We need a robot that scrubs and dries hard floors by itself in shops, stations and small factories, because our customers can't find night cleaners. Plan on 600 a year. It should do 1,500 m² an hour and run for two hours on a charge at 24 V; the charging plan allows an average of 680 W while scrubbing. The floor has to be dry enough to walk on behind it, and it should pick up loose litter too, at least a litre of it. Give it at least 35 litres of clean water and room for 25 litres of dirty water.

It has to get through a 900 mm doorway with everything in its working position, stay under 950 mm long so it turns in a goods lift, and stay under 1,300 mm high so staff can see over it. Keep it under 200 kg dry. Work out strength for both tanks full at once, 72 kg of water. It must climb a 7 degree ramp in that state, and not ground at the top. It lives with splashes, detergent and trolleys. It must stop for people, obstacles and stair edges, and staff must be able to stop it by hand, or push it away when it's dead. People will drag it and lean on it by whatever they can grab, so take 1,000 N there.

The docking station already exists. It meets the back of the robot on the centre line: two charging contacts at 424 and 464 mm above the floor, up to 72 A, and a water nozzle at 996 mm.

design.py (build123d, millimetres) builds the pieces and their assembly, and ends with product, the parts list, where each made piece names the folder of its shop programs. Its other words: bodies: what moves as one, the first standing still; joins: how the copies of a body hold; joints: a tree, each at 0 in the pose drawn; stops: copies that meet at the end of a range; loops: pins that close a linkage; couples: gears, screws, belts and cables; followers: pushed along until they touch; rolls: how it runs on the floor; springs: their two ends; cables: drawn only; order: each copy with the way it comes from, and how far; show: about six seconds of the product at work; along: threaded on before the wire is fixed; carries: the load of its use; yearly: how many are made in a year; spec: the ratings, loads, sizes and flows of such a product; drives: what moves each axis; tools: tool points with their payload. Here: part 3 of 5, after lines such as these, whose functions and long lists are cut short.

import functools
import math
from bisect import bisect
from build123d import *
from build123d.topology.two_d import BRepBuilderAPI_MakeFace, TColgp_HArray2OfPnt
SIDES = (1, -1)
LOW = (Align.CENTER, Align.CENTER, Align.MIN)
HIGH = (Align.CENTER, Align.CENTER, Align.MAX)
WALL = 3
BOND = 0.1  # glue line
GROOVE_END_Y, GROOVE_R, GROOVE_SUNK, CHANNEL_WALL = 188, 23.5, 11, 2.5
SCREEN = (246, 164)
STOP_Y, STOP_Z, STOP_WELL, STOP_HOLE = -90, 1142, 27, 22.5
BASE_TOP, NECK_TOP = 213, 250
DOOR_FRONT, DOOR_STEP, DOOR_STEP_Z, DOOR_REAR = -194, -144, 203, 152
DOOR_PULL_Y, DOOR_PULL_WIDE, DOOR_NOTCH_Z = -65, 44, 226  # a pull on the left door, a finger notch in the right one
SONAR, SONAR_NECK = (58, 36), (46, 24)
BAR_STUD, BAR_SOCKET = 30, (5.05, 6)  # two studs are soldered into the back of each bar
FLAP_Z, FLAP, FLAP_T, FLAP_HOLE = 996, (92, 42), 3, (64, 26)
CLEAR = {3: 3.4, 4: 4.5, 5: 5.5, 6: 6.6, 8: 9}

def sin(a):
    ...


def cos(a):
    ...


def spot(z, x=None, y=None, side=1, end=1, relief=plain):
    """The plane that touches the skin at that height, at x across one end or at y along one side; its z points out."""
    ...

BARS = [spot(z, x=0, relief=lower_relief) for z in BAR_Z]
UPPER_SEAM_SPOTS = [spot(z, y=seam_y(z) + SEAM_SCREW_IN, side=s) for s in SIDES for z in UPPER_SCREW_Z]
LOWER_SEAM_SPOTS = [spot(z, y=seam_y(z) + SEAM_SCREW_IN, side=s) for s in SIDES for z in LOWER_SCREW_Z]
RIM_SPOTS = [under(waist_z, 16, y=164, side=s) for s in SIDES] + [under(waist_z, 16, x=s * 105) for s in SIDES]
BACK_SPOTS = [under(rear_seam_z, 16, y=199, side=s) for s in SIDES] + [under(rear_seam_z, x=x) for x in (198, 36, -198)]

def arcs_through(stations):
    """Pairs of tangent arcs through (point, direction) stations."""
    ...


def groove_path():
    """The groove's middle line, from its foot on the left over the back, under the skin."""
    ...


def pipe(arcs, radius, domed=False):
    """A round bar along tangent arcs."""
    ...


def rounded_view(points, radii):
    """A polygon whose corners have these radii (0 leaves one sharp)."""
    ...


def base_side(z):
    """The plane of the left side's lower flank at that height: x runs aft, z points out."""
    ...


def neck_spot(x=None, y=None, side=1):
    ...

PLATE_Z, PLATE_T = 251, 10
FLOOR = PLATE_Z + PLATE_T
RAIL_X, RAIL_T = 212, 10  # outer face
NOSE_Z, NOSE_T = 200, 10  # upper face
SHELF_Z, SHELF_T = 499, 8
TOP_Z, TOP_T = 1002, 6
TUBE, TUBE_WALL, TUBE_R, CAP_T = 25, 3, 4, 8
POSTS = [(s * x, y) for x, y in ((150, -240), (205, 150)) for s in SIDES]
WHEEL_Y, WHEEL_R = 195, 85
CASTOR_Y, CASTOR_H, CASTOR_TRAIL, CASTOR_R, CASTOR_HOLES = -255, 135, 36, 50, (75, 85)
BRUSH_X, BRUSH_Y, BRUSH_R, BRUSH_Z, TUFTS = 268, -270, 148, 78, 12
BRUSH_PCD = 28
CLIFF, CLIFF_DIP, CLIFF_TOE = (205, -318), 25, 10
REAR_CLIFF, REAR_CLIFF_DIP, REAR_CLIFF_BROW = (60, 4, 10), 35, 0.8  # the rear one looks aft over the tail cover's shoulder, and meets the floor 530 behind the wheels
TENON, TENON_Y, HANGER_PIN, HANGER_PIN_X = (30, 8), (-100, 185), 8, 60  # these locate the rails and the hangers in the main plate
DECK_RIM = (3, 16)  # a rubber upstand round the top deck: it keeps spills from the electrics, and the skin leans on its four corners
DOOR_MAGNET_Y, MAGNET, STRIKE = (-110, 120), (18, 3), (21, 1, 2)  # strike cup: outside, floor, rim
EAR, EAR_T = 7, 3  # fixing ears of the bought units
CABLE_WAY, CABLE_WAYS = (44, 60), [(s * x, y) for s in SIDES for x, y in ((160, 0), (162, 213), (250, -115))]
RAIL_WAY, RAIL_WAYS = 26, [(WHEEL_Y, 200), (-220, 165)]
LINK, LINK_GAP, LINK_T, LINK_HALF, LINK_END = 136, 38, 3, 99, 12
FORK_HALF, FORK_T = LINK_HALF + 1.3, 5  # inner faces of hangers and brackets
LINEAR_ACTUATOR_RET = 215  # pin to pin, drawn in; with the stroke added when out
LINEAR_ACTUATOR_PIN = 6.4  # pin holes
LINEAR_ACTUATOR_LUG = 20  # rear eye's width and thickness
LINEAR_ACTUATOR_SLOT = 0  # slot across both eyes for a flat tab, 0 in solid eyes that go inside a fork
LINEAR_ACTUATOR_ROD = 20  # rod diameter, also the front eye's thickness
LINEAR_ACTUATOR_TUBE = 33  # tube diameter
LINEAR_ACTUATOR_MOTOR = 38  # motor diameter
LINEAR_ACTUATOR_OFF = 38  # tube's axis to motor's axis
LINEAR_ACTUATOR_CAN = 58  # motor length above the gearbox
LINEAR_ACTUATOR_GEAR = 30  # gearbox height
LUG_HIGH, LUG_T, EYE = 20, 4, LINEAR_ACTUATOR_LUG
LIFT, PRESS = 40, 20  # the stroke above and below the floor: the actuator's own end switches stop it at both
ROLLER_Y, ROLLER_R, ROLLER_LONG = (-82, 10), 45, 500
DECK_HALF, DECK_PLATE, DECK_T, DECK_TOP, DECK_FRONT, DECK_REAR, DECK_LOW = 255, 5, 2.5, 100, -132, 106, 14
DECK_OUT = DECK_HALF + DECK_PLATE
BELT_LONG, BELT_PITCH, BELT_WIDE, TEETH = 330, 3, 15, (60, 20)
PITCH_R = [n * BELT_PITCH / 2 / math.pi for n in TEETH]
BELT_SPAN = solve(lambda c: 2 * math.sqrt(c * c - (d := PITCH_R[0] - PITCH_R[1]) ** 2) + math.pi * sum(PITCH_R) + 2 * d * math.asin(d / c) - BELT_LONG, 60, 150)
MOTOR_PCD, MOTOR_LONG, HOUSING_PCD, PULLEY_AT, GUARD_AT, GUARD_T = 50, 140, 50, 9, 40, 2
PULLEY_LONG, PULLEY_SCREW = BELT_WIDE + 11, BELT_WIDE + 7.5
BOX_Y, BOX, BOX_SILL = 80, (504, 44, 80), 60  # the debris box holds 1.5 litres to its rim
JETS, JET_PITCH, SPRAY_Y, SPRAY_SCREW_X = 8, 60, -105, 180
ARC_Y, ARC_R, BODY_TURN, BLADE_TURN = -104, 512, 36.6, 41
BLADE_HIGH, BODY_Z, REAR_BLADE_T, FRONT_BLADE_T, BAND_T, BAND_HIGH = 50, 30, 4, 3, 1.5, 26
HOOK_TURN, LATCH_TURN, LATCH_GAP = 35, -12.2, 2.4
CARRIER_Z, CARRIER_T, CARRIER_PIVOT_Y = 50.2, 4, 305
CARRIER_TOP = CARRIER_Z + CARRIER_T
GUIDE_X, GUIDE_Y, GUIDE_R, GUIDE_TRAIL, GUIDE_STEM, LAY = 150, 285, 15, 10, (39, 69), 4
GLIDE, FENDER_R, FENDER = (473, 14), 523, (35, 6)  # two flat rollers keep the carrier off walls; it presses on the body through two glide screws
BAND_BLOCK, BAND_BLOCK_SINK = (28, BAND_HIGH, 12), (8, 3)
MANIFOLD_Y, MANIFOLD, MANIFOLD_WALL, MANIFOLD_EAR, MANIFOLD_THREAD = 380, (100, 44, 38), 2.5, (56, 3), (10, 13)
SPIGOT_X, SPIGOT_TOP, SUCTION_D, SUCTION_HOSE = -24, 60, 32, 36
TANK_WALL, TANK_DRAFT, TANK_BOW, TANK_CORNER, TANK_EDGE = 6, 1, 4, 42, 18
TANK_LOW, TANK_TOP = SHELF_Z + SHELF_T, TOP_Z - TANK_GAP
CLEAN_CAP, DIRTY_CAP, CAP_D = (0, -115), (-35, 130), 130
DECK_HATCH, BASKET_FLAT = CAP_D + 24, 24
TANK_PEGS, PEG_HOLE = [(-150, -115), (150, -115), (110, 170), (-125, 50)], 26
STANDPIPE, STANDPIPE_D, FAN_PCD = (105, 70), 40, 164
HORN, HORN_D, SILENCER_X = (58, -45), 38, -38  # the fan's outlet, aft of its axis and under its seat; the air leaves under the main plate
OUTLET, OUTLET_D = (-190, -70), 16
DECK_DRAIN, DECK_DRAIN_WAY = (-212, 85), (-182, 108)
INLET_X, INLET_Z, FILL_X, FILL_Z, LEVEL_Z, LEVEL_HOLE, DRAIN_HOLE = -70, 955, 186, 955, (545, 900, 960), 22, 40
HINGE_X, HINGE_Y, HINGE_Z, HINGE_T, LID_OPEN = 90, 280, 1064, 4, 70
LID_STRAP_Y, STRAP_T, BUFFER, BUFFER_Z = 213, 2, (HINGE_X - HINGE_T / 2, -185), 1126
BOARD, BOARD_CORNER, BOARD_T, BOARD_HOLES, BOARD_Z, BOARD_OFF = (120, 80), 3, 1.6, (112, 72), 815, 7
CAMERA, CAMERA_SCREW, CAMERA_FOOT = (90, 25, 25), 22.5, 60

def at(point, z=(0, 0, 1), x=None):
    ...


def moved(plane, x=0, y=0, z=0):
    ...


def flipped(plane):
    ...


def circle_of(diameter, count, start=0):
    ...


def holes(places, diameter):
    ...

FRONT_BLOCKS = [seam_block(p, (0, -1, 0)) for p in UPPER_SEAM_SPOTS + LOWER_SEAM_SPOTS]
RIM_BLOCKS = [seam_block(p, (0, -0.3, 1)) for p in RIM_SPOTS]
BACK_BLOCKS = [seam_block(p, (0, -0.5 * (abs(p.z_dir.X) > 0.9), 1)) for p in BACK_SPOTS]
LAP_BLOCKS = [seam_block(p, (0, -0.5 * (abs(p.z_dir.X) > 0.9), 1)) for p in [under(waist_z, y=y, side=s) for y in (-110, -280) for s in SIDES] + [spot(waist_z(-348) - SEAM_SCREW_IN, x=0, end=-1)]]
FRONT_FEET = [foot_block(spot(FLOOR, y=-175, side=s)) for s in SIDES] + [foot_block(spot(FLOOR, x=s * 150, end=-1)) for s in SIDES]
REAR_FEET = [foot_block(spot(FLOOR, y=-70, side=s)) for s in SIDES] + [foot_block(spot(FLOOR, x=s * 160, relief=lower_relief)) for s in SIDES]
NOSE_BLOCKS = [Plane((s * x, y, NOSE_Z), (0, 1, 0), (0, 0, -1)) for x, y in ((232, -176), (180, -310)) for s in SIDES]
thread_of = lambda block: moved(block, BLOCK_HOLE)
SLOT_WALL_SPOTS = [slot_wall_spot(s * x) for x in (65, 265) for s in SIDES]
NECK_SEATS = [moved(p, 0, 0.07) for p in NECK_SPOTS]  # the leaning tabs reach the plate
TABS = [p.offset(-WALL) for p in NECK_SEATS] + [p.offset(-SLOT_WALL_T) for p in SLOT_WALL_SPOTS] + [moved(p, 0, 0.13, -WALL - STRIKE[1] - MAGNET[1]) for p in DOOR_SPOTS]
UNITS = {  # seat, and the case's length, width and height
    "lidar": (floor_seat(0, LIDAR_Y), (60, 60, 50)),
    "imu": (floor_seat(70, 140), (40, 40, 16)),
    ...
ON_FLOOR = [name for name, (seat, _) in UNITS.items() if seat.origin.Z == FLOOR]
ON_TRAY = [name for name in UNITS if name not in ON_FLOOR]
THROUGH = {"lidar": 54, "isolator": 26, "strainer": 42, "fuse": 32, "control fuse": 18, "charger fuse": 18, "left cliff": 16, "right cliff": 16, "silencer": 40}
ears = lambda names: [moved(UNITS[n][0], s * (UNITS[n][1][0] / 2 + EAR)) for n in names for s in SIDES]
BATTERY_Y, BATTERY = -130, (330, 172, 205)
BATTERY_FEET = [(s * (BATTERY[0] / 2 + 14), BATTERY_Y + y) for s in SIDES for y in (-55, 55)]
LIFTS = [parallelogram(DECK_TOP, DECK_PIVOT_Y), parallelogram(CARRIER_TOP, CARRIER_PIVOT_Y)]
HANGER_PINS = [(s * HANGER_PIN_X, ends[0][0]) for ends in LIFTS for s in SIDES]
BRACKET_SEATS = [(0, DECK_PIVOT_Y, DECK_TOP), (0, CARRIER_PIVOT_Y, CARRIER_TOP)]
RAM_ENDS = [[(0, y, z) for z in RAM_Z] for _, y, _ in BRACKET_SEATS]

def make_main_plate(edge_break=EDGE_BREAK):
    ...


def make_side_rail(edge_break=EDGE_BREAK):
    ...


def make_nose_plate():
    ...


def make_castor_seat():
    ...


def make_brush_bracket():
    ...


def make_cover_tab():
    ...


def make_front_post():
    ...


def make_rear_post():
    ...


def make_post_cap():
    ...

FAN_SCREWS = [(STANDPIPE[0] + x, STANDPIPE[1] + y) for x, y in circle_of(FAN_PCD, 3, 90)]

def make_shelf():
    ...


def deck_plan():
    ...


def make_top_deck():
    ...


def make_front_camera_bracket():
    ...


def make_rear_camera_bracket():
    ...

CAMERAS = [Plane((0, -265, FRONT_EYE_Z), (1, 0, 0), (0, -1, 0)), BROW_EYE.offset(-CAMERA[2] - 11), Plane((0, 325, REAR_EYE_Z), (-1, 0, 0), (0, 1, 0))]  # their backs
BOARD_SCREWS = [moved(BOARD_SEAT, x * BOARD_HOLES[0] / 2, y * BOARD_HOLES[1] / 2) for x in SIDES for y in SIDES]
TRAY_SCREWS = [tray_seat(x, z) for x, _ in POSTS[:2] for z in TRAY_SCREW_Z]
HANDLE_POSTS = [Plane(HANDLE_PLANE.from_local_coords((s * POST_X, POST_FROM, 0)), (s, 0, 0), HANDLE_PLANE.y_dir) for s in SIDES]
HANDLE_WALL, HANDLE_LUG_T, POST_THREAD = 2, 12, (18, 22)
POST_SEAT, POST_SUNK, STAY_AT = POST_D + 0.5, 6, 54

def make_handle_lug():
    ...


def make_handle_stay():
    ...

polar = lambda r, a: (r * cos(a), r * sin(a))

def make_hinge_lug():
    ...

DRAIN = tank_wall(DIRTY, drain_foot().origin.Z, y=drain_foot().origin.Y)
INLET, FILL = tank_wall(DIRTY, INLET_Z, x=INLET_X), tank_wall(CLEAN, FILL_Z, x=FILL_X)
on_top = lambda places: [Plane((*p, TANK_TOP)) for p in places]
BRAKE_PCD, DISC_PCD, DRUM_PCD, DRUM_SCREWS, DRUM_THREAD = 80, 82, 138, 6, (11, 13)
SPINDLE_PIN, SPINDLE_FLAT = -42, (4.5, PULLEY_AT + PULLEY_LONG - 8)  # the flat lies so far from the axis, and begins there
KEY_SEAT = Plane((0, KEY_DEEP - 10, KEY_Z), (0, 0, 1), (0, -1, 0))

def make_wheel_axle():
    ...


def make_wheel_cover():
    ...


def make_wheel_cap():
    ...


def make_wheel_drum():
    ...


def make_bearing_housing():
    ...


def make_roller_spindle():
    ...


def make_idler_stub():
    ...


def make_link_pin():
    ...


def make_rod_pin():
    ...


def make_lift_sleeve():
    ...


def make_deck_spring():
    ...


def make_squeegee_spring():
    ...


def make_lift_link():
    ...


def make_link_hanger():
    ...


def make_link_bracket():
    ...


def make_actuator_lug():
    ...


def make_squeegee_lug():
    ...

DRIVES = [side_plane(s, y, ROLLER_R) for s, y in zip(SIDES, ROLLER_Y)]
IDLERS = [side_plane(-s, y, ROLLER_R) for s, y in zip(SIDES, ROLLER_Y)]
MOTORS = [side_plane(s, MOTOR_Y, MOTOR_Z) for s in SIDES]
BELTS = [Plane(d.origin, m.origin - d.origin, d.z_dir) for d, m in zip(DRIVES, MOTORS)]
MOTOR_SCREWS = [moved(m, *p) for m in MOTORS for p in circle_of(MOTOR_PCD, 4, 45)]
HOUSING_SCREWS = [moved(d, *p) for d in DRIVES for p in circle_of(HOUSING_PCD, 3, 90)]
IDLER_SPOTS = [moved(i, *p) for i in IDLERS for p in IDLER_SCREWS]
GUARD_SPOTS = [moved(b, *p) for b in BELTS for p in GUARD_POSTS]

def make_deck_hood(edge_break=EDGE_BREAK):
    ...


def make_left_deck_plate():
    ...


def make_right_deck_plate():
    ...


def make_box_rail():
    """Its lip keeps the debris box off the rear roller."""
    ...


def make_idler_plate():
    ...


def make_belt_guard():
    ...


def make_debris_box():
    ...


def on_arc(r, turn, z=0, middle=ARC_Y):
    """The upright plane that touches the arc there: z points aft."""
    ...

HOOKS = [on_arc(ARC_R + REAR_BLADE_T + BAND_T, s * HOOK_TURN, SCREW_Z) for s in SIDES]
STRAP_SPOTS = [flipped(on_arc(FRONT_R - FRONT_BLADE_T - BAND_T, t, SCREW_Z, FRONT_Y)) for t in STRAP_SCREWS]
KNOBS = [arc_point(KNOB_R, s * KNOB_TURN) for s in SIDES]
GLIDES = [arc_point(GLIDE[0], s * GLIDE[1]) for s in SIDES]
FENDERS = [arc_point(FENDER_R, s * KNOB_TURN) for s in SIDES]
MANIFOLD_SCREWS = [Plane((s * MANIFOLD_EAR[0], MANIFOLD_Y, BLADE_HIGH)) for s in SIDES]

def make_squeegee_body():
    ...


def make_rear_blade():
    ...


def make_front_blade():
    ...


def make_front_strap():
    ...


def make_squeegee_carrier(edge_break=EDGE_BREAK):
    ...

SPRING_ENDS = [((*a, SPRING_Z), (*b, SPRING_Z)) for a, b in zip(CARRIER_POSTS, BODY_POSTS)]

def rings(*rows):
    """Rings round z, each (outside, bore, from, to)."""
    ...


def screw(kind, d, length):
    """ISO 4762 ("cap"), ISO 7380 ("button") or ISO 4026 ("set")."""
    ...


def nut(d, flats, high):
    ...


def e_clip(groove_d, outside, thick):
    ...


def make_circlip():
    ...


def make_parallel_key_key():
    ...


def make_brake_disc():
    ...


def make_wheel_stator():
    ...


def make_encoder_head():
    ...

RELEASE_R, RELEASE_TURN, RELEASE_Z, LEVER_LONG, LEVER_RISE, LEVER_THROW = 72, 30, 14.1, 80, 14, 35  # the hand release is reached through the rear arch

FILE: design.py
def make_brake_coil():
    """Magnet and armature, wall and counter-plate: a sealed case that closes the springs' force on both faces of the disc."""
    with BuildPart() as coil:
        add(rings((124, 34, 0, 19), (124, 114, 19, 22.6), (124, 92.4, 22.6, 27)))
        with BuildSketch():
            SlotCenterPoint(polar(RELEASE_R - 8, RELEASE_TURN), polar(RELEASE_R, RELEASE_TURN), 18)
        extrude(amount=RELEASE_Z - 2.1)
        with Locations((*polar(RELEASE_R, RELEASE_TURN), RELEASE_Z)):
            add(rings((8, 0, -2.1, 2.1), (13, 0, 2.1, 4.5)))
        with Locations(*circle_of(BRAKE_PCD, 3, 90)):
            Cylinder(2.5, 10, align=LOW, mode=Mode.SUBTRACT)
    return coil.part


def make_brake_lever():
    """Its cam lifts the armature, and stays over centre."""
    with BuildPart() as lever:
        with BuildSketch():
            Circle(8)
            Rectangle(LEVER_LONG, 9, align=(Align.MIN, Align.CENTER))
            Circle(4.05, mode=Mode.SUBTRACT)
        extrude(amount=2, both=True)
        with Locations((LEVER_LONG, 0, 0)):
            Sphere(8)
    return lever.part


def make_tyre():
    with BuildPart() as tyre:
        add(rings((2 * WHEEL_R, 146 + 2 * BOND, 33, 103)))
        fillet([e for e in tyre.edges().filter_by(GeomType.CIRCLE) if e.radius > 80], 8)
    return tyre.part


def make_castor_plate():
    with BuildPart() as plate:
        with BuildSketch():
            RectangleRounded(95, 105, 8)
            holes([(x * CASTOR_HOLES[0] / 2, y * CASTOR_HOLES[1] / 2) for x in SIDES for y in SIDES], CLEAR[8])
        extrude(amount=-4)
        add(rings((66, 0, -13, -4), (14, 0, -19, -13), (24, 0, -22, -17.2)))
    return plate.part


def make_castor_fork():
    axle = (CASTOR_TRAIL, CASTOR_R - CASTOR_H)
    with BuildPart() as fork:
        with BuildSketch(Plane.YZ):
            add(rounded_view([(-32, -13.1), (-32, -22), (axle[0] - 8, axle[1] - 14), (axle[0] + 15, axle[1] - 10), (36, -13.1)], (0, 5, 8, 8)))
        extrude(amount=30, both=True)
        with Locations((0, 0, -17.1)):
            Box(52, 200, 200, align=HIGH, mode=Mode.SUBTRACT)
        Cylinder(7.05, 40, mode=Mode.SUBTRACT)
        with Locations(at((0, *axle), (1, 0, 0))):
            Cylinder(6, 66)
    return fork.part


def plain_wheel(r, wide, bore):
    with BuildPart() as wheel:
        add(rings((2 * r, bore, -wide / 2, wide / 2)))
        fillet([e for e in wheel.edges().filter_by(GeomType.CIRCLE) if e.radius > r - 1], wide / 12)
        add(rings((2 * bore, bore, -wide / 2 - 0.8, wide / 2 + 0.8)))
    return wheel.part


def make_guide_stem():
    with BuildPart() as stem:
        add(rings((10, 0, 30.2, 30.9), (6, 0, 30.9, 33.1), (24, 0, 33.1, 36), (8, 0, 36, GUIDE_STEM[1])))
        with Locations((0, 0, 36)):
            add(nut(8, 13, GUIDE_STEM[0] - 36))
    return stem.part


def make_guide_fork():
    with BuildPart() as fork:
        with BuildSketch(Plane.YZ):
            add(rounded_view([(-12, 33), (-12, 28), (GUIDE_TRAIL - 4, GUIDE_R - 7), (GUIDE_TRAIL + 7, GUIDE_R - 5), (12, 33)], (0, 3, 4, 4)))
        extrude(amount=10, both=True)
        Box(16, 60, 31, align=LOW, mode=Mode.SUBTRACT)
        Cylinder(3.05, 40, align=LOW, mode=Mode.SUBTRACT)
        with Locations(at((0, GUIDE_TRAIL, GUIDE_R), (1, 0, 0))):
            Cylinder(3, 23)
    return fork.part


def flatted(shaft, flat, low):
    with BuildPart() as piece:
        add(shaft)
        with Locations((flat + 5, 0, low)):
            Box(10, 20, 60, align=LOW, mode=Mode.SUBTRACT)
    return piece.part


def make_brush_motor():
    with BuildPart() as motor:
        add(rings((36, 0, -39.5, 0), (35.8, 0, -96.5, -39.5), (22, 0, 0, 2.5)))
        Cylinder(4.05, 24, mode=Mode.SUBTRACT)
        with Locations((0, 0, -12)):
            Cylinder(6.05, 4.1, align=LOW, mode=Mode.SUBTRACT)
        with Locations(*circle_of(BRUSH_PCD, 4, 45)):
            Cylinder(1.5, 7, align=HIGH, mode=Mode.SUBTRACT)
    return motor.part


def make_side_brush():
    root, tip = Vector(22, 0, 53), Vector(BRUSH_R - 1, 0, 2.6)
    with BuildPart() as brush:
        with BuildSketch(Plane.XZ):
            Polygon((0, 40), (34, 40), (38, 44), (20, 59), (13, 61), (13, 71), (4, 71), (4, 57.5), (0, 57.5), align=None)
        revolve(axis=Axis.Z)
        with PolarLocations(0, TUFTS, 3):
            with Locations(at(root, tip - root)):
                Cylinder(2.7, (tip - root).length, align=LOW)
        with Locations(at((0, 0, 65), (1, 0, 0))):
            Cylinder(2, 14, align=LOW, mode=Mode.SUBTRACT)
    return brush.part


def make_roller_brush():
    end = ROLLER_LONG / 2
    with BuildPart() as roller:
        with BuildSketch():
            with PolarLocations(35, 16):
                Rectangle(19.6, 7)
            Circle(28)
            Circle(10, mode=Mode.SUBTRACT)
        extrude(amount=end, both=True)
        with Locations(at((0, 0, end)), at((0, 0, -end), (0, 0, -1), (1, 0, 0))):
            Cylinder(22, 22, align=HIGH, mode=Mode.SUBTRACT)
            Cylinder(13.96, 42, align=HIGH, mode=Mode.SUBTRACT)
            Box(6.1, 40, 36, align=HIGH, mode=Mode.SUBTRACT)
    return roller.part


def make_roller_motor():
    with BuildPart() as motor:
        with BuildSketch():
            RectangleRounded(60, 60, 9)
            holes(circle_of(MOTOR_PCD, 4, 45), 4)
        extrude(amount=-10)
        add(rings((59, 0, 14 - MOTOR_LONG, -10), (52, 0, -MOTOR_LONG, 14 - MOTOR_LONG), (30, 0, 0, 2)))
        Cylinder(4.05, 40, mode=Mode.SUBTRACT)
        with Locations((0, 0, -19.9)):
            Cylinder(15.5, MOTOR_LONG - 37.9, align=HIGH, mode=Mode.SUBTRACT)
    return motor.part


def pulley(k, bore, hub):
    """HTD 3M; its teeth are left plain."""
    outside, face = 2 * PITCH_R[k] - 0.76, BELT_WIDE + 2.5
    with BuildPart() as wheel:
        add(rings((outside + 5, bore, 0, 1), (outside, bore, 1, face), (outside + 5, bore, face, face + 1), (hub, bore, face + 1, PULLEY_LONG)))
        with Locations(at((0, 0, PULLEY_SCREW), (1, 0, 0))):
            Cylinder(2, hub, align=LOW, mode=Mode.SUBTRACT)
    return wheel.part


def make_belt():
    with BuildPart() as belt:
        with BuildSketch():
            for out, mode in ((1.3, Mode.ADD), (0, Mode.SUBTRACT)):
                big, small = [r - 0.38 + out for r in PITCH_R]
                turn = math.degrees(math.acos((big - small) / BELT_SPAN))
                with BuildLine():
                    ends = [(polar(big, s * turn), (BELT_SPAN + small * cos(turn), s * small * sin(turn))) for s in SIDES]
                    ThreePointArc(ends[0][0], (-big, 0), ends[1][0])
                    ThreePointArc(ends[0][1], (BELT_SPAN + small, 0), ends[1][1])
                    for run in ends:
                        Line(*run)
                make_face(mode=mode)
        extrude(amount=BELT_WIDE)
    return belt.part


def make_guard_post():
    with BuildPart() as post:
        add(nut(4, 7, GUARD_AT))
        add(rings((4, 0, -DECK_PLATE, 0), (5, 0, 0, GUARD_AT - 10)))
    return post.part

def make_spray_bar():
    with BuildPart() as bar:
        Box(JET_PITCH * JETS - 20, 18, 8, align=LOW)
        with Locations((-120, 0, 8)):
            Cylinder(4, 14, align=LOW)
        with GridLocations(JET_PITCH, 0, JETS, 1):
            Cylinder(3, 5, align=HIGH)
        with GridLocations(2 * SPRAY_SCREW_X, 0, 2, 1):
            Cylinder(CLEAR[4] / 2, 20, mode=Mode.SUBTRACT)
    return bar.part


def make_linear_actuator_housing():
    low = LINEAR_ACTUATOR_LUG / 2 + 4  # gearbox's underside
    top = LINEAR_ACTUATOR_RET - LINEAR_ACTUATOR_ROD / 2 - LINEAR_ACTUATOR_PIN / 2 - 4
    with BuildPart() as housing:
        with BuildSketch(Plane.XY.offset(low)):
            with Locations((-LINEAR_ACTUATOR_OFF / 2, 0)):
                SlotCenterToCenter(LINEAR_ACTUATOR_OFF, LINEAR_ACTUATOR_MOTOR + 6)
        extrude(amount=LINEAR_ACTUATOR_GEAR)
        fillet(housing.edges().group_by(Axis.Z)[0] + housing.edges().group_by(Axis.Z)[-1], 2.5)
        with BuildSketch(Plane.XY.offset(low + LINEAR_ACTUATOR_GEAR * 0.6)):
            with Locations((-LINEAR_ACTUATOR_OFF / 2, 0)):
                SlotCenterToCenter(LINEAR_ACTUATOR_OFF, LINEAR_ACTUATOR_MOTOR + 7)
                SlotCenterToCenter(LINEAR_ACTUATOR_OFF, LINEAR_ACTUATOR_MOTOR + 5, mode=Mode.SUBTRACT)
        extrude(amount=0.6, mode=Mode.SUBTRACT)  # gearbox joint
        with Locations((0, 0, low / 2 + 1)):
            Box(LINEAR_ACTUATOR_LUG, LINEAR_ACTUATOR_LUG, low + 2)
        with Locations(Location((0, 0, 0), (90, 0, 0))):
            Cylinder(LINEAR_ACTUATOR_LUG / 2, LINEAR_ACTUATOR_LUG)
            Cylinder(LINEAR_ACTUATOR_PIN / 2, 2 * LINEAR_ACTUATOR_LUG, mode=Mode.SUBTRACT)
        if LINEAR_ACTUATOR_SLOT:
            with Locations((0, 0, -2)):
                Box(2 * LINEAR_ACTUATOR_LUG, LINEAR_ACTUATOR_SLOT, LINEAR_ACTUATOR_LUG, mode=Mode.SUBTRACT)
        with Locations((-LINEAR_ACTUATOR_OFF * 0.9, 0, low - 5)):
            Cylinder(5, 12)  # cable gland
            Cylinder(2.5, 30)  # cable, cut short
        with Locations((0, 0, (low + LINEAR_ACTUATOR_GEAR + top) / 2)):
            Cylinder(LINEAR_ACTUATOR_TUBE / 2, top - low - LINEAR_ACTUATOR_GEAR)
        with Locations((0, 0, top - 7)):
            Cylinder(LINEAR_ACTUATOR_TUBE / 2 + 1.5, 14)  # end cap with the wiper
        with Locations((0, 0, low + LINEAR_ACTUATOR_GEAR - 2)):
            Cylinder(LINEAR_ACTUATOR_ROD / 2 + 0.15, LINEAR_ACTUATOR_RET, align=(Align.CENTER, Align.CENTER, Align.MIN), mode=Mode.SUBTRACT)
    return housing.part


def make_linear_actuator_motor():
    with BuildPart() as motor:
        with Locations((-LINEAR_ACTUATOR_OFF, 0, LINEAR_ACTUATOR_LUG / 2 + 4 + LINEAR_ACTUATOR_GEAR)):
            Cylinder(LINEAR_ACTUATOR_MOTOR / 2 - 2, LINEAR_ACTUATOR_CAN, align=(Align.CENTER, Align.CENTER, Align.MIN))
            fillet(motor.edges().group_by(Axis.Z)[-1], 3)
    return motor.part


def make_linear_actuator_rod():
    with BuildPart() as rod:
        with Locations((0, 0, LINEAR_ACTUATOR_RET + LINEAR_ACTUATOR_ROD / 2)):
            Cylinder(LINEAR_ACTUATOR_ROD / 2, LINEAR_ACTUATOR_RET + LINEAR_ACTUATOR_ROD / 2 - LINEAR_ACTUATOR_LUG / 2 - 4 - LINEAR_ACTUATOR_GEAR, align=(Align.CENTER, Align.CENTER, Align.MAX))
        chamfer(rod.edges().group_by(Axis.Z)[-1], 2)
        with Locations(Location((0, 0, LINEAR_ACTUATOR_RET), (90, 0, 0))):
            Cylinder(LINEAR_ACTUATOR_PIN / 2, 2 * LINEAR_ACTUATOR_ROD, mode=Mode.SUBTRACT)
        if LINEAR_ACTUATOR_SLOT:
            with Locations((0, 0, LINEAR_ACTUATOR_RET + 2)):
                Box(2 * LINEAR_ACTUATOR_ROD, LINEAR_ACTUATOR_SLOT, LINEAR_ACTUATOR_ROD, mode=Mode.SUBTRACT)
    return rod.part


def cased(name, fins=0, boss=None):
    """A bought unit in its case, with two fixing ears; boss is the diameter and height of a round part on top."""
    long, wide, high = UNITS[name][1]
    low = high - (boss[1] if boss else 0)
    with BuildPart() as unit:
        with BuildSketch():
            RectangleRounded(long + 4 * EAR, min(wide, 24) - 2, 3)
            holes([(s * (long / 2 + EAR), 0) for s in SIDES], CLEAR[4])
        extrude(amount=EAR_T)
        with BuildSketch():
            RectangleRounded(long, wide, 3)
        extrude(amount=low)
        with Locations((0, 0, low)):
            if boss:
                Cylinder(boss[0] / 2, boss[1], align=LOW)
            if fins:
                with GridLocations((long - 20) / fins, 0, fins, 1):
                    Box(5, wide, 6, align=HIGH, mode=Mode.SUBTRACT)
    return unit.part


def make_lidar():
    with BuildPart() as lidar:
        add(cased("lidar"))
        Cone(22, 26.5, FLOOR - BASE_TOP - 2, align=HIGH)
    return lidar.part


def make_isolator():
    with BuildPart() as switch:
        add(cased("isolator"))
        add(rings((24, 0, -PLATE_T - 6, 0)))
        with Locations((0, 0, -PLATE_T - 6)):
            Box(10, 22, 14, align=HIGH)
    return switch.part


def make_strainer():
    with BuildPart() as strainer:
        add(cased("strainer"))
        add(rings((40, 0, -PLATE_T - 55, 0)))
    return strainer.part


def fuse_holder(name):
    """Its barrel passes through the main plate, and the cap unscrews below."""
    d = THROUGH[name] - 2
    with BuildPart() as holder:
        add(cased(name))
        add(rings((d - 3, 0, -PLATE_T - 3, 0), (d, 0, -PLATE_T - 17, -PLATE_T - 3)))
    return holder.part


def make_cliff_sensor():
    with BuildPart() as sensor:
        add(cased("left cliff"))
        add(rings((14, 0, -PLATE_T - 13, 0)))
        split(bisect_by=Plane((0, -5, -PLATE_T - 7), z_dir=(0, cos(CLIFF_DIP), sin(CLIFF_DIP))))  # its window
    return sensor.part


def make_rear_cliff_sensor():
    _, high, deep = REAR_CLIFF
    with BuildPart() as sensor:
        add(slab(*REAR_CLIFF, 1.5))
        split(bisect_by=Plane((0, high / 2 - REAR_CLIFF_BROW, deep), z_dir=(0, sin(REAR_CLIFF_DIP), -cos(REAR_CLIFF_DIP))))  # its window
    return sensor.part


def make_silencer():
    """A lined can over a hole in the main plate; its elbow ends in a lip-sealed socket on the fan's outlet."""
    wide, _, high = UNITS["silencer"][1]
    axis, bend = SHELF_Z + HORN[1] - FLOOR, 24
    with BuildPart() as can:
        add(cased("silencer", boss=(wide - 2, high - 5)))
        Cylinder(HORN_D / 2 - 2, high, align=LOW, mode=Mode.SUBTRACT)
        with Locations(at((0, 0, axis - bend), x=(0, -1, 0))):
            add(elbow(HORN_D, 2, axis - bend - high, bend))
        with Locations(at((0, -bend, axis), (0, -1, 0))):
            add(rings((HORN_D + 6, HORN_D - 4, 0, 19), (HORN_D + 6, HORN_D + 0.2, 19, 34)))
    return can.part


def make_deck_rim():
    with BuildPart() as rim:
        with BuildSketch():
            add(deck_plan())
            offset(amount=DECK_RIM[0])
            add(deck_plan(), mode=Mode.SUBTRACT)
            with Locations((0, CAMERAS[0].origin.Y)):  # the camera's bracket closes this gap
                Rectangle(CAMERA_FOOT + 2 * BOND, 20, mode=Mode.SUBTRACT)
        extrude(amount=DECK_RIM[1])
    return rim.part


def make_cable_bushing():
    with BuildPart() as bushing:
        for grow, high, mode in ((0, PLATE_T, Mode.ADD), (3, -1.5, Mode.ADD), (-1.5, PLATE_T, Mode.SUBTRACT), (-1.5, -1.5, Mode.SUBTRACT)):
            with BuildSketch():
                RectangleRounded(CABLE_WAY[0] + 2 * grow, CABLE_WAY[1] + 2 * grow, 12 + grow)
            extrude(amount=high, mode=mode)
    return bushing.part


def make_pump():
    long, wide, high = UNITS["pump"][1]
    with BuildPart() as pump:
        add(cased("pump"))
        with Locations((20, 0, 10)):
            Box(long - 40, wide, high, align=LOW, mode=Mode.SUBTRACT)
        with Locations(at((19, 0, 35), (1, 0, 0))):
            Cylinder(26, long - 40)
    return pump.part


BATTERY_PLUG = (22, 40, 28, 26)  # a keyed two-pole plug on its left end: length, width, height, and its middle over the plate


def make_battery():
    with BuildPart() as battery:
        with BuildSketch():
            RectangleRounded(BATTERY[0] + 52, 140, 5)
            holes([(x, y - BATTERY_Y) for x, y in BATTERY_FEET], CLEAR[6])
        extrude(amount=EAR_T)
        with BuildSketch():
            RectangleRounded(*BATTERY[:2], 6)
        extrude(amount=BATTERY[2])
        with Locations((BATTERY[0] / 2 + BATTERY_PLUG[0] / 2, 0, BATTERY_PLUG[3])):
            Box(*BATTERY_PLUG[:3])
    return battery.part


def make_vacuum_motor():
    with BuildPart() as fan:
        add(rings((144, STANDPIPE_D + 4, -20, 0), (144, 0, -70, -20), (96, 0, -150, -70), (70, 0, -172, -150)))
        with BuildSketch():
            with PolarLocations(FAN_PCD / 2 - 6, 3, 90):
                SlotOverall(32, 20)
            holes(circle_of(FAN_PCD, 3, 90), CLEAR[6])
        extrude(amount=-4)
        with Locations(at((0, *HORN), (-1, 0, 0))):  # all its working air leaves by this horn
            add(rings((HORN_D, HORN_D - 4, 0, STANDPIPE[0] - SILENCER_X - 43), (HORN_D, 0, -3, 0)))
    return fan.part


FLOAT_OFF, FLOAT_BOX, FLOAT_WINDOWS = 60, 24, (14, 34)


def make_float_valve():
    """A socket on the standpipe, a bend, and beside the pipe a cage whose ball rises into its seat."""
    with BuildPart() as valve:
        for inset, mode in ((0, Mode.ADD), (2, Mode.SUBTRACT)):
            with BuildSketch(Plane.XY.offset(inset)):
                with Locations((0, FLOAT_OFF / 2)):
                    SlotCenterToCenter(FLOAT_OFF, 54 - 2 * inset, rotation=90)
            extrude(amount=FLOAT_BOX - 2 * inset, mode=mode)
        with Locations((0, 0), (0, FLOAT_OFF)):
            Cylinder(17, 6, mode=Mode.SUBTRACT)
        add(rings((54, STANDPIPE_D + 0.4, -6, 0), (54, STANDPIPE_D + 5, -10, -6), (54, STANDPIPE_D + 0.4, -16, -10)))
        with Locations((0, FLOAT_OFF)):
            add(rings((54, 50, -100, 0), (54, 0, -102, -100)))
            with PolarLocations(27, 8, 22.5):  # air comes in by these windows, through a demisting mesh that is left out
                with Locations((0, 0, -4)):
                    Box(8, *FLOAT_WINDOWS, align=HIGH, mode=Mode.SUBTRACT)
                with Locations((-9, 0, -101)):  # water reaches the ball from below
                    Cylinder(3, 4, mode=Mode.SUBTRACT)
        with Locations((0, FLOAT_OFF, -79)):
            Sphere(22)
    return valve.part


def sealed_neck(bore):
    """A plug for a tank's opening, grooved for a 124 x 3.5 O-ring."""
    return rings((CAP_D - 0.6, bore, -12, -5.8), (CAP_D - 6, bore, -5.8, -1.2), (CAP_D - 0.6, bore, -1.2, 0))


def o_ring(bore, cord):
    with BuildPart() as ring:
        Torus((bore + cord) / 2, cord / 2)
    return ring.part


def make_inlet_basket():
    """It drops past the inlet pipe only with its flat toward it, and so brings its mouth up to the pipe's end."""
    r, low, neck = CAP_D / 2 - 5, -107, -12
    with BuildPart() as basket:
        for inset, mode in ((0, Mode.ADD), (2, Mode.SUBTRACT)):
            with BuildSketch(Plane.XY.offset(low + inset)):
                Circle(r - inset)
                with Locations((0, BASKET_FLAT - inset)):
                    Rectangle(CAP_D, CAP_D, align=(Align.CENTER, Align.MIN), mode=Mode.SUBTRACT)
            extrude(amount=neck - low - inset, mode=mode)
        with Locations((0, 0, low + 40)):
            with PolarLocations(r, 24, 168, 204, endpoint=True):
                Box(8, 4, 60, mode=Mode.SUBTRACT)
        add(sealed_neck(CAP_D - 12))
        add(rings((CAP_D + 14, CAP_D - 12, 0, 2)))
        with Locations(at((INLET_X - DIRTY_CAP[0], BASKET_FLAT, INLET_Z - TANK_TOP), (0, 1, 0))):
            Cylinder(SUCTION_D / 2 + 1, 6, mode=Mode.SUBTRACT)
    return basket.part


def tank_cap(plug):
    with BuildPart() as cap:
        add(plug)
        add(rings((CAP_D + 16, 0, 0, 8)))
        with Locations((0, 0, 8)):
            Box(100, 14, 16, align=LOW)
    return cap.part


def elbow(d, wall, straight, radius, leg=0):
    """A pipe that comes up z from -straight and turns toward +x."""
    with BuildPart() as fitting:
        with BuildLine(Plane.XZ) as path:
            Line((0, -straight), (0, 0))
            bend = TangentArc((0, 0), (radius, radius), tangent=(0, 1))
            if leg:
                Line(bend @ 1, bend @ 1 + (leg, 0))
        with BuildSketch(Plane.XY.offset(-straight)):
            Circle(d / 2)
            Circle(d / 2 - wall, mode=Mode.SUBTRACT)
        sweep(path=path.line)
    return fitting.part


DRAIN_D, DRAIN_BORE, DRAIN_BEND, DRAIN_BARBS = 36, 31.5, 17, (20, 14)


def drain_line():
    """The hose lies on the groove's floor: its middle line, from the elbow to its cap."""
    stations = []
    for arc in groove_path()[::2] + [None]:
        p, t = (arc @ 0, arc % 0) if arc else (groove_path()[-1] @ 1, groove_path()[-1] % 1)
        out = (spot(p.Z, x=p.X) if abs(p.X) < 200 else spot(p.Z, y=p.Y, side=1 if p.X > 0 else -1)).z_dir
        stations.append((p - out * (GROOVE_R - DRAIN_D / 2 - 0.9), t))
    stations[0] = (stations[0][0] + stations[0][1] * DRAIN_BEND, stations[0][1])
    return stations


DRAIN_LINE = drain_line()
DRAIN_WAY = Vector(0, DRAIN_LINE[0][1].Y, DRAIN_LINE[0][1].Z).normalized()
DRAIN_ELBOW = Plane((DRAIN_LINE[0][0].X - DRAIN_BEND, DRAIN.origin.Y, DRAIN.origin.Z), DRAIN_WAY, (1, 0, 0))


HOSE_FOOT = Plane(DRAIN_ELBOW.from_local_coords((DRAIN_BEND, 0, DRAIN_BEND)), z_dir=DRAIN_WAY)
DRAIN_ARCS = arcs_through([(HOSE_FOOT.offset(DRAIN_BARBS[0]).origin, DRAIN_WAY)] + DRAIN_LINE[1:])[:-1]
DRAIN_ARCS[-1] = DRAIN_ARCS[-1].trim(0, 1 - DRAIN_BARBS[1] / DRAIN_ARCS[-1].length)


def on_hose(arc, t):
    """The plane across the hose there; its x points out of the groove."""
    p, way = arc @ t, arc % t
    out = (spot(p.Z, x=p.X) if abs(p.X) < 200 else spot(p.Z, y=p.Y, side=1 if p.X > 0 else -1)).z_dir
    return Plane(p, out - way * out.dot(way), way)


HOSE_CLAMP, HOSE_CLIPS, HOSE_END = HOSE_FOOT.offset(DRAIN_BARBS[0] / 2), [on_hose(DRAIN_ARCS[k], 0) for k in (12, 22)], on_hose(DRAIN_ARCS[-1], 1).offset(DRAIN_BARBS[1])


def make_drain_hose():
    with BuildPart() as hose:
        add(pipe(DRAIN_ARCS, DRAIN_D / 2))
        add(pipe(DRAIN_ARCS, DRAIN_BORE / 2), mode=Mode.SUBTRACT)
        for end, long in zip((HOSE_FOOT, flipped(HOSE_END)), DRAIN_BARBS):  # straight on elbow and plug
            with Locations(end.location):
                add(rings((DRAIN_D, DRAIN_BORE, 0, long)))
    return hose.part


def make_hose_clip():
    """It keeps the hose in its groove"""
    with BuildPart() as clip:
        add(rings((DRAIN_D + 1.6, DRAIN_D - 0.4, -5, 5)))
        with Locations((10, 0, 0)):
            Box(20, 50, 12, align=(Align.MIN, Align.CENTER, Align.CENTER), mode=Mode.SUBTRACT)
    return clip.part


def stadium_plug(flange, neck, high, deep):
    with BuildPart() as plug:
        with BuildSketch():
            SlotOverall(*flange)
        extrude(amount=high, taper=18)
        with BuildSketch():
            SlotOverall(neck[0] - 2 * BOND, neck[1] - 2 * BOND)
        extrude(amount=-deep)
    return plug.part


def make_ultrasonic_sensor():
    with BuildPart() as sensor:
        add(stadium_plug(SONAR, SONAR_NECK, 7, 20))
        with BuildSketch(Plane.XY.offset(7)):
            SlotOverall(44, 22)
        extrude(amount=-1, mode=Mode.SUBTRACT)
        with Locations((-10.5, 0, 6), (10.5, 0, 6)):
            Cylinder(8, 1.2, align=LOW)
    return sensor.part


def make_fill_funnel():
    with BuildPart() as funnel:
        with BuildSketch(Plane.XY.offset(-2)):
            SlotOverall(FLAP_HOLE[0] - 2 * BOND, FLAP_HOLE[1] - 2 * BOND)
        extrude(amount=-26)
        offset(amount=-2, openings=funnel.faces().sort_by(Axis.Z)[-1])
        add(rings((18, 12, -26, -10)))  # the station's nozzle seals in this socket; the check valve in it is left out
        Cylinder(5, 30, align=HIGH, mode=Mode.SUBTRACT)
    return funnel.part


def make_camera():
    with BuildPart() as camera:
        with BuildSketch():
            RectangleRounded(*CAMERA[:2], 9)
        extrude(amount=CAMERA[2])
        with Locations(*[(x, 0, CAMERA[2]) for x in (-22, 0, 22)]):
            Cylinder(5, 1, align=HIGH, mode=Mode.SUBTRACT)
        with Locations(*[(s * CAMERA_SCREW, 0) for s in SIDES]):
            Cylinder(1.5, 6, align=LOW, mode=Mode.SUBTRACT)
    return camera.part


def make_touchscreen():
    with BuildPart() as screen:
        with BuildSketch():
            RectangleRounded(*SCREEN, 4)
        extrude(amount=1.2)
        with BuildSketch(Plane.XY.offset(1.2)):
            Rectangle(217, 136)
        extrude(amount=-0.4, mode=Mode.SUBTRACT)
        with BuildSketch():
            RectangleRounded(SCREEN[0] - 13, SCREEN[1] - 13, 6)
        extrude(amount=-22)
    return screen.part


def make_stop_body():
    with BuildPart() as body:
        add(rings((29.5, 16, 0, 11), (22, 0, -17, 0)))
        with Locations((0, 0, -17)):
            Box(20, 8, 30, align=HIGH)
    return body.part


def make_stop_head():
    with BuildPart() as head:
        add(rings((40, 0, 28, 39)))
        fillet(head.edges().group_by(Axis.Z)[-1], 3)
        add(rings((31, 0, 16, 28), (15.8, 0, 5, 16)))
    return head.part


def make_star_knob():
    with BuildPart() as knob:
        with BuildSketch(Plane.XY.offset(16)):
            Circle(20)
            holes(circle_of(50, 6), 16)
        extrude(amount=13)
        add(rings((18, 0, 0, 16), (8, 0, -22, 0)))
    return knob.part


def make_latch_lever():
    with BuildPart() as lever:
        with Locations((-30, 0, 0)):
            Box(16, 16, 2, align=LOW)
        with Locations((-18, 0, 2)):
            Box(40, 12, 7, align=LOW)
        with BuildSketch(Plane.XY.offset(4)):
            add(rounded_view([(-4, 0), (34, -14), (34, 14)], (2, 4, 4)))
            add(rounded_view([(4, 0), (31, -9.8), (31, 9.8)], (1, 1.5, 1.5)), mode=Mode.SUBTRACT)
        extrude(amount=3)
    return lever.part


def make_latch_hook():
    with BuildPart() as hook:
        with Locations((33, 0, 0)):
            Box(18, 12, 2, align=LOW)
        with Locations((29, 0, 2)):
            Box(4, 10, 8, align=LOW)
    return hook.part


def slab(long, wide, high, radius=3):
    with BuildPart() as piece:
        with BuildSketch():
            RectangleRounded(long, wide, radius)
        extrude(amount=high)
    return piece.part


def domed(d, high, *under_it):
    with BuildPart() as piece:
        Cylinder(d / 2, high, align=LOW)
        fillet(piece.edges().group_by(Axis.Z)[-1], min(high, d / 2) - 0.5)
        add(rings(*under_it))
    return piece.part


BUFFER_HIGH = BUFFER_Z - TOP_Z - TOP_T - 8

# ---- Places
UP, DOWN, LEFT, RIGHT, AFT, AHEAD = (0, 0, 1), (0, 0, -1), (1, 0, 0), (-1, 0, 0), (0, 1, 0), (0, -1, 0)


def level(x, y, z, way=UP):
    return Plane((x, y, z), LEFT, way)


def sideways(x, y, z, side=1):
    """Its z points to that side, its y up."""
    return Plane((x, y, z), (0, side, 0), (side, 0, 0))


def shifted(planes, z, flip=False):
    return [flipped(p.offset(z)) if flip else p.offset(z) for p in planes]


def radial(planes, r, z):
    return [Plane(p.from_local_coords((r, 0, z)), p.z_dir, p.x_dir) for p in planes]


def pattern(planes, points, z, flip=False):
    return shifted([moved(p, *point) for p in planes for point in points], z, flip)


def behind(blocks, thick):
    return shifted([thread_of(block) for block in blocks], thick)


RAILS = [sideways(s * RAIL_X - RAIL_T * (s > 0), 0, 0) for s in SIDES]
HUBS = [sideways(s * RAIL_X, WHEEL_Y, WHEEL_R, s) for s in SIDES]
BRAKES = [HUBS[0], Plane(HUBS[1].location * Rot(0, 0, 180 - 2 * RELEASE_TURN))]  # both releases look aft
LEVERS = [Plane(p.from_local_coords((*polar(RELEASE_R, RELEASE_TURN), RELEASE_Z)), (0, *polar(1, LEVER_RISE)), LEFT) for p in BRAKES]
CASTOR = level(0, CASTOR_Y, CASTOR_H)
CASTOR_AXLE = sideways(0, CASTOR_Y + CASTOR_TRAIL, CASTOR_R)
BRUSHES = [Plane((s * BRUSH_X, BRUSH_Y, 0), (s, 0, 0), UP) for s in SIDES]
PIVOTS = [[(y, z + up) for y, z in ends] for ends in LIFTS for up in (0, LINK_GAP)]  # of each link: on the frame, on the bracket
LINKS = [level(0, *a, (0, a[1] - b[1], b[0] - a[0])) for a, b in PIVOTS]
link_eyes = lambda end, x: [sideways(s * x, *pivots[end], s) for pivots in PIVOTS for s in SIDES]
ram_eyes = lambda end, x, sides=(1,): [sideways(s * x, *ends[end][1:]) for ends in RAM_ENDS for s in sides]
RAMS = [[Plane(point, (0, -s, 0), DOWN) for point in ends] for ends, s in zip(RAM_ENDS, SIDES)]
LUG_X = EYE / 2 + LUG_T / 2 + 0.25
ROLLERS = [sideways(0, y, ROLLER_R) for y in ROLLER_Y]
BOX_SEAT = level(0.41, BOX_Y, DECK_LOW)
BOX_END = Plane((BOX_SEAT.origin.X - BOX[0] / 2 + (BOX[2] - 40) * sin(1), BOX_Y, DECK_LOW + 40), AFT, (-cos(1), 0, -sin(1)))
GUIDES = [level(s * GUIDE_X, GUIDE_Y, LAY) for s in SIDES]
GUIDE_AXLES = [sideways(s * GUIDE_X, GUIDE_Y + GUIDE_TRAIL, LAY + GUIDE_R) for s in SIDES]
GLIDE_SEATS, FENDER_SEATS = [[level(*p, CARRIER_TOP) for p in places] for places in (GLIDES, FENDERS)]
KNOB_SEATS = [level(*p, BLADE_HIGH) for p in KNOBS]
LATCH = on_arc(ARC_R + REAR_BLADE_T + BAND_T - 0.46, LATCH_TURN, BLADE_HIGH - BAND_HIGH / 2)
SPRINGS = [Plane(a, z_dir=Vector(b) - Vector(a)).offset(2.5) for a, b in SPRING_ENDS]
HINGES = [sideways(s * HINGE_X, HINGE_Y, HINGE_Z, s) for s in SIDES]
STOP = level(0, STOP_Y, STOP_Z)
CAPS = on_top([CLEAN_CAP, DIRTY_CAP])
INLET_ELBOW = Plane(INLET.offset(8).origin, DOWN, AFT)
INLET_PIPE = INLET_ELBOW.origin.Y - DIRTY_CAP[1] - BASKET_FLAT - 1
SNORKEL = Plane(DRAIN.offset(-18).origin, DOWN, RIGHT)
SNORKEL_LEG = DRAIN.origin.Z - DRAIN_BEND - TANK_LOW - TANK_WALL - 5  # it draws the sludge from 5 over the floor
OUTLET_SEAT = level(*OUTLET, TANK_LOW, DOWN)
FAN = level(*STANDPIPE, SHELF_Z)
DOOR_PULL = moved(neck_spot(y=DOOR_PULL_Y), 0, 11, 2 * BOND)  # on adhesive tape
DOOR_STOPS = [Plane((s * (p := base_side(110).offset(-WALL - 0.03)).origin.X, y, p.origin.Z), AFT, (s * p.z_dir.X, 0, p.z_dir.Z)) for y in (DOOR_FRONT, DOOR_REAR) for s in SIDES]  # the doors lean on these
DECK_TOP_Z = TOP_Z + TOP_T
RAM_PINS = [p for end in range(3) for p in ram_eyes(end, LUG_X + LUG_T / 2)]
LINK_PINS = link_eyes(0, FORK_HALF + FORK_T) + link_eyes(1, FORK_HALF + FORK_T)
SPRAY_SEATS = [level(s * SPRAY_SCREW_X, SPRAY_Y, DECK_TOP) for s in SIDES]
STUDS = [moved(bar, s * BAR_STUD, 0, BAR_SOCKET[1]) for bar in BARS for s in SIDES[::-1]]
RAIL_GROMMETS = [sideways(s * (RAIL_X - RAIL_T), y, z, s) for s in SIDES for y, z in RAIL_WAYS]
BARBS, BOSSES = [FILL, OUTLET_SEAT], on_top(TANK_PEGS)

# Screws into metal go in with medium-strength threadlocker; the wheels' covers and caps, and the leads in their axles, are sealed with silicone.
SCREWS = {  # kind, diameter, length, the faces on which the heads bear
    "Brake screw": ("cap", 5, 16, pattern(HUBS, circle_of(BRAKE_PCD, 3, 90), -RAIL_T, True)),
    "Disc screw": ("button", 4, 16, pattern(HUBS, circle_of(DISC_PCD, 3), 41)),
    "Wheel cover screw": ("cap", 4, 16, pattern(HUBS, circle_of(DRUM_PCD, DRUM_SCREWS), 30, True)),
    "Wheel cap screw": ("button", 4, 16, pattern(HUBS, circle_of(DRUM_PCD, DRUM_SCREWS), 103)),
    "Castor screw": ("cap", 8, 12, pattern([CASTOR], [(x * CASTOR_HOLES[0] / 2, y * CASTOR_HOLES[1] / 2) for x in SIDES for y in SIDES], -4, True)),
    "Brush motor screw": ("cap", 3, 8, pattern(BRUSHES, circle_of(BRUSH_PCD, 4, 45), BRUSH_Z - 3, True)),
    "Brush set screw": ("set", 4, 10, radial(BRUSHES, 13, 65)),
    "Roller motor screw": ("button", 4, 12, MOTOR_SCREWS),
    "Housing screw": ("button", 4, 10, shifted(HOUSING_SCREWS, 5)),
    "Roller pulley screw": ("set", 4, 8, radial(DRIVES, 12.5, PULLEY_AT + PULLEY_SCREW)),
    "Motor pulley screw": ("set", 4, 5, radial(MOTORS, 8.5, PULLEY_AT + PULLEY_SCREW)),
    "Guard screw": ("button", 4, 8, shifted(GUARD_SPOTS, GUARD_AT + GUARD_T)),
    "Stub screw": ("button", 6, 12, shifted(IDLERS, DECK_PLATE)),
    "Idler screw": ("cap", 5, 10, shifted(IDLER_SPOTS, DECK_PLATE)),
    "Spray bar screw": ("cap", 4, 16, shifted(SPRAY_SEATS, 8)),
    "Strap screw": ("button", 4, 12, STRAP_SPOTS),
    "Band screw": ("button", 4, 25, shifted(HOOKS, BAND_BLOCK[2] - BAND_BLOCK_SINK[1])),
    "Manifold screw": ("button", 4, 12, shifted(MANIFOLD_SCREWS, MANIFOLD_EAR[1])),
    "Battery screw": ("cap", 6, 12, [level(*p, FLOOR + EAR_T) for p in BATTERY_FEET]),
    "Floor screw": ("cap", 4, 10, shifted(ears(ON_FLOOR), EAR_T)),
    "Unit screw": ("cap", 4, 8, shifted(ears(ON_TRAY), EAR_T)),
    "Fan screw": ("cap", 6, 10, [level(*p, SHELF_Z - 4, DOWN) for p in FAN_SCREWS]),
    "Deck screw": ("button", 8, 16, [level(*p, DECK_TOP_Z) for p in POSTS]),
    "Tray screw": ("cap", 5, 16, TRAY_SCREWS),
    "Board screw": ("cap", 3, 8, shifted(BOARD_SCREWS, BOARD_OFF + BOARD_T)),
    "Camera screw": ("cap", 3, 8, pattern(CAMERAS, [(s * CAMERA_SCREW, 0) for s in SIDES], -3, True)),
    "Hinge screw": ("cap", 6, 20, shifted(HINGES, -HINGE_T, True)),
    "Handle screw": ("cap", 8, 20, shifted(HANDLE_POSTS, POST_SUNK - HANDLE_LUG_T, True)),
    "Seam screw": ("button", 4, 12, behind(FRONT_BLOCKS + RIM_BLOCKS + BACK_BLOCKS, 0)),
    "Foot screw": ("button", 4, 20, behind(FRONT_FEET + REAR_FEET, PLATE_T)),
    "Nose screw": ("button", 4, 20, behind(NOSE_BLOCKS, NOSE_T + 0.8)),
    "Neck screw": ("button", 4, 8, NECK_SEATS),
    "Slot wall screw": ("button", 4, 6, SLOT_WALL_SPOTS),
}
SEAM_SPOTS = UPPER_SEAM_SPOTS + LOWER_SEAM_SPOTS + RIM_SPOTS + BACK_SPOTS
SCREWS["Seam screw"] = ("button", 4, 12, [p.offset((s.origin - p.origin).dot(p.z_dir) + 0.1) for p, s in zip(SCREWS["Seam screw"][3], SEAM_SPOTS)])

BLOCKS = FRONT_BLOCKS + RIM_BLOCKS + BACK_BLOCKS + LAP_BLOCKS + FRONT_FEET + REAR_FEET + NOSE_BLOCKS + DOOR_STOPS


def placed(planes, piece):
    return [plane.location * piece for plane in planes]


def screws(name):
    return placed(SCREWS[name][3], screw(*SCREWS[name][:3]))


def unit(name, **words):
    return UNITS[name][0].location * cased(name, **words)


if __name__ == "__main__":
    wheel_races = rings((27, 20, 0, 12)), rings((42, 27.1, 0, 12))
    roller_races = rings((17.1, 12, 0, 8)), rings((28, 17.2, 0, 8))
    pin_clip, rod_clip, magnet = e_clip(8, 16, 1), e_clip(5, 11, 0.7), rings((MAGNET[0], 0, 0, MAGNET[1]))
    assembly = Compound(children=[
        Pos(0, 0, PLATE_Z) * make_main_plate(),  # Main plate-1
        *placed(RAILS, make_side_rail()),  # Side rail
        Pos(0, 0, NOSE_Z - NOSE_T) * make_nose_plate(),  # Nose plate-1
        CASTOR.location * make_castor_seat(),  # Castor seat-1
        *placed(shifted(BRUSHES, BRUSH_Z), make_brush_bracket()),  # Brush bracket
        *placed(TABS, make_cover_tab()),  # Cover tab
        *placed([level(*p, FLOOR) for p in POSTS[:2]], make_front_post()),  # Front post
        *placed([level(*p, FLOOR) for p in POSTS[2:]], make_rear_post()),  # Rear post
        *placed([level(*p, TOP_Z - CAP_T) for p in POSTS], make_post_cap()),  # Post cap
        Pos(0, 0, SHELF_Z) * make_shelf(),  # Shelf-1
        *placed([level(0, ends[0][0], PLATE_Z, DOWN) for ends in LIFTS], make_link_hanger()),  # Link hanger
        *placed([level(*p, PLATE_Z - FORK_T + 0.5) for p in HANGER_PINS], rings((HANGER_PIN, 0, 0, 14))),  # Hanger pin
        *placed([Plane(p.origin, AFT, RIGHT) for p in ram_eyes(0, LUG_X, SIDES)] + ram_eyes(1, LUG_X, SIDES)[:2], make_actuator_lug()),  # Actuator lug
        *placed(ram_eyes(1, LUG_X, SIDES)[2:], make_squeegee_lug()),  # Squeegee lug
        Pos(0, CAMERAS[2].origin.Y, TANK_LOW) * Rot(0, 0, 180) * make_rear_camera_bracket(),  # Rear camera bracket-1
        Pos(0, 0, TOP_Z) * make_top_deck(),  # Top deck-1
        Pos(0, CAMERAS[0].origin.Y, DECK_TOP_Z) * make_front_camera_bracket(),  # Front camera bracket-1
        *placed([Plane(p.offset(POST_SUNK - HANDLE_LUG_T).origin, RIGHT, p.z_dir) for p in HANDLE_POSTS], make_handle_lug()),  # Handle lug
        *placed([Plane(p.offset(STAY_AT).origin, RIGHT, p.z_dir) for p in HANDLE_POSTS], make_handle_stay()),  # Handle stay
        *placed([sideways(s * (HINGE_X + 1 + HINGE_T / 2) - HINGE_T / 2, HINGE_Y, HINGE_Z) for s in SIDES], make_hinge_lug()),  # Hinge lug
        Pos(0, 0, TOP_Z) * make_deck_rim(),  # Deck rim-1
        Pos(*DECK_DRAIN, DECK_TOP_Z) * rings((OUTLET_D - BOND, 10, -TOP_T, 0), (24, 10, -TOP_T - 3, -TOP_T), (13, 10, -28, -TOP_T - 3)),  # Deck drain-1
        *placed([level(*p, TOP_Z) for p in TANK_PEGS], rings((PEG_HOLE + 4, 15.8, -1.5, 0), (PEG_HOLE, 15.8, 0, TOP_T), (PEG_HOLE + 4, 15.8, TOP_T, TOP_T + 1.5))),  # Peg grommet
        *placed(HUBS, make_wheel_axle()),  # Wheel axle
        *placed([Plane(p.location * KEY_SEAT.location) for p in HUBS], make_parallel_key_key()),  # Wheel key
        *placed(shifted(HUBS, 95.05), make_circlip()),  # Wheel circlip
        *placed(shifted(HUBS, -RAIL_T, True), rings((25.4, 17, 0, 3.4))),  # Axle washer
        *placed(shifted(HUBS, -RAIL_T - 3.4, True), nut(16, 24, 8)),  # Axle nut
        *placed(BRAKES, make_brake_coil()),  # Brake coil
        *placed(LEVERS, make_brake_lever()),  # Brake lever
        *placed(HUBS, make_brake_disc()),  # Brake disc
        *placed(HUBS, make_wheel_cover()),  # Wheel cover
        *placed(HUBS, rings((35, 25, 25, 32))),  # Wheel seal
        *placed(shifted(HUBS, 33) + shifted(HUBS, 83), wheel_races[0]),  # Wheel bearing inner
        *placed(shifted(HUBS, 33) + shifted(HUBS, 83), wheel_races[1]),  # Wheel bearing outer
        *placed(HUBS, rings((66, 52, 41, 44.8))),  # Encoder ring
        *placed(HUBS, make_encoder_head()),  # Encoder head
        *placed(HUBS, make_wheel_stator()),  # Wheel stator
        *placed(HUBS, rings((129.9, 119.4, 44, 90))),  # Wheel rotor
        *placed(HUBS, make_wheel_drum()),  # Wheel drum
        *placed(HUBS, make_wheel_cap()),  # Wheel cap
        *placed(shifted(HUBS, 103), domed(40, 2, (34.06, 30, -4, 0))),  # Hub plug
        *placed(HUBS, make_tyre()),  # Tyre
        CASTOR.location * make_castor_plate(),  # Castor plate-1
        CASTOR.location * make_castor_fork(),  # Castor fork-1
        CASTOR_AXLE.location * plain_wheel(CASTOR_R, 50, 12.1),  # Castor wheel-1
        *placed(shifted(BRUSHES, BRUSH_Z, True), make_brush_motor()),  # Brush motor
        *placed(shifted(BRUSHES, BRUSH_Z, True), flatted(rings((12, 0, -11.95, -7.95), (8, 0, -7.95, 20)), 3, 5)),  # Brush shaft
        *placed(BRUSHES, make_side_brush()),  # Side brush
        *placed(LINKS, make_lift_link()),  # Lift link
        *placed(link_eyes(0, LINK_HALF) + link_eyes(1, LINK_HALF), rings((12, 10, -LINK_T, 0), (18, 10, 0, 1))),  # Link bush
        *placed(LINK_PINS, make_link_pin()),  # Link pin
        *placed(shifted(LINK_PINS, -10.62), pin_clip),  # Link clip
        *placed([level(*p) for p in BRACKET_SEATS], make_link_bracket()),  # Link bracket
        *placed([ends[0] for ends in RAMS], make_linear_actuator_housing()),  # Actuator case
        *placed([ends[0] for ends in RAMS], make_linear_actuator_motor()),  # Actuator motor
        *placed([ends[0].offset(LIFT) for ends in RAMS], make_linear_actuator_rod()),  # Actuator rod
        *placed([ends[2] for ends in RAMS], make_lift_sleeve()),  # Lift sleeve
        RAMS[0][2].offset(EYE / 2).location * make_deck_spring(),  # Deck spring-1
        RAMS[1][2].offset(EYE / 2).location * make_squeegee_spring(),  # Squeegee spring-1
        *placed(RAM_PINS, make_rod_pin()),  # Rod pin
        *placed(shifted(RAM_PINS, -29.67), rod_clip),  # Rod clip
        make_deck_hood(),  # Deck hood-1
        sideways(DECK_HALF, 0, 0).location * make_left_deck_plate(),  # Left deck plate-1
        sideways(-DECK_OUT, 0, 0).location * make_right_deck_plate(),  # Right deck plate-1
        make_box_rail(),  # Box rail-1
        *placed(DRIVES, make_bearing_housing()),  # Bearing housing
        *placed(shifted(DRIVES, -26) + shifted(DRIVES, -3) + shifted(IDLERS, -52), roller_races[0]),  # Roller bearing inner
        *placed(shifted(DRIVES, -26) + shifted(DRIVES, -3) + shifted(IDLERS, -52), roller_races[1]),  # Roller bearing outer
        *placed(DRIVES, rings((16, 12.1, -18, -3))),  # Bearing spacer
        *placed(DRIVES, make_roller_spindle()),  # Roller spindle
        *placed([Plane(p.from_local_coords((0, -18, SPINDLE_PIN)), p.x_dir, p.y_dir) for p in DRIVES], rings((6, 0, 0, 36))),  # Drive pin
        *placed(ROLLERS, make_roller_brush()),  # Roller brush
        *placed(IDLERS, make_idler_stub()),  # Idler stub
        *placed(IDLERS, make_idler_plate()),  # Idler plate
        *placed(shifted(MOTORS, -DECK_PLATE), make_roller_motor()),  # Roller motor
        *placed(shifted(MOTORS, -DECK_PLATE), flatted(rings((30, 0, 18.05 - MOTOR_LONG, -19.95), (8, 0, -19.95, PULLEY_LONG + 13)), 3.5, PULLEY_LONG + 2)),  # Roller motor rotor
        *placed(DRIVES, rings((16, 10.1, 5, PULLEY_AT))),  # Pulley spacer
        *placed(shifted(DRIVES, PULLEY_AT), pulley(0, 10, 26)),  # Roller pulley
        *placed(shifted(MOTORS, PULLEY_AT), pulley(1, 8, 18)),  # Motor pulley
        *placed(shifted(BELTS, PULLEY_AT + 1.75), make_belt()),  # Belt
        *placed(GUARD_SPOTS, make_guard_post()),  # Guard post
        *placed(BELTS, make_belt_guard()),  # Belt guard
        Pos(0, SPRAY_Y, DECK_TOP) * make_spray_bar(),  # Spray bar-1
        *placed(shifted(SPRAY_SEATS, -DECK_T, True), nut(4, 7, 5)),  # Spray bar nut
        BOX_SEAT.location * make_debris_box(),  # Debris box-1
        Pos(0, 0, CARRIER_Z) * make_squeegee_carrier(),  # Squeegee carrier-1
        *placed(GUIDES, make_guide_stem()),  # Guide stem
        *placed(GUIDES, make_guide_fork()),  # Guide fork
        *placed(GUIDE_AXLES, plain_wheel(GUIDE_R, 14, 6.1)),  # Guide wheel
        *placed(shifted(GUIDES, CARRIER_TOP - LAY), nut(8, 14, 6.5)),  # Guide weld nut
        *placed(shifted(GUIDES, CARRIER_TOP - LAY + 6.5), nut(8, 13, 6.8)),  # Guide nut
        *placed(shifted(GLIDE_SEATS, BLADE_HIGH - CARRIER_TOP + 20.05), screw("set", 6, 20)),  # Glide screw
        *placed(GLIDE_SEATS, nut(6, 10, 5.2)),  # Glide nut
        *placed(FENDER_SEATS, rings((6, 0, -CARRIER_T, 0), (10, 0, 0, FENDER[1] + 0.2), (16, 0, FENDER[1] + 0.2, FENDER[1] + 2))),  # Fender stud
        *placed(FENDER_SEATS, rings((FENDER[0], 10.1, 0.1, FENDER[1] + 0.1))),  # Fender roller
        make_squeegee_body(),  # Squeegee body-1
        make_rear_blade(),  # Rear blade-1
        make_front_blade(),  # Front blade-1
        make_front_strap(),  # Front strap-1
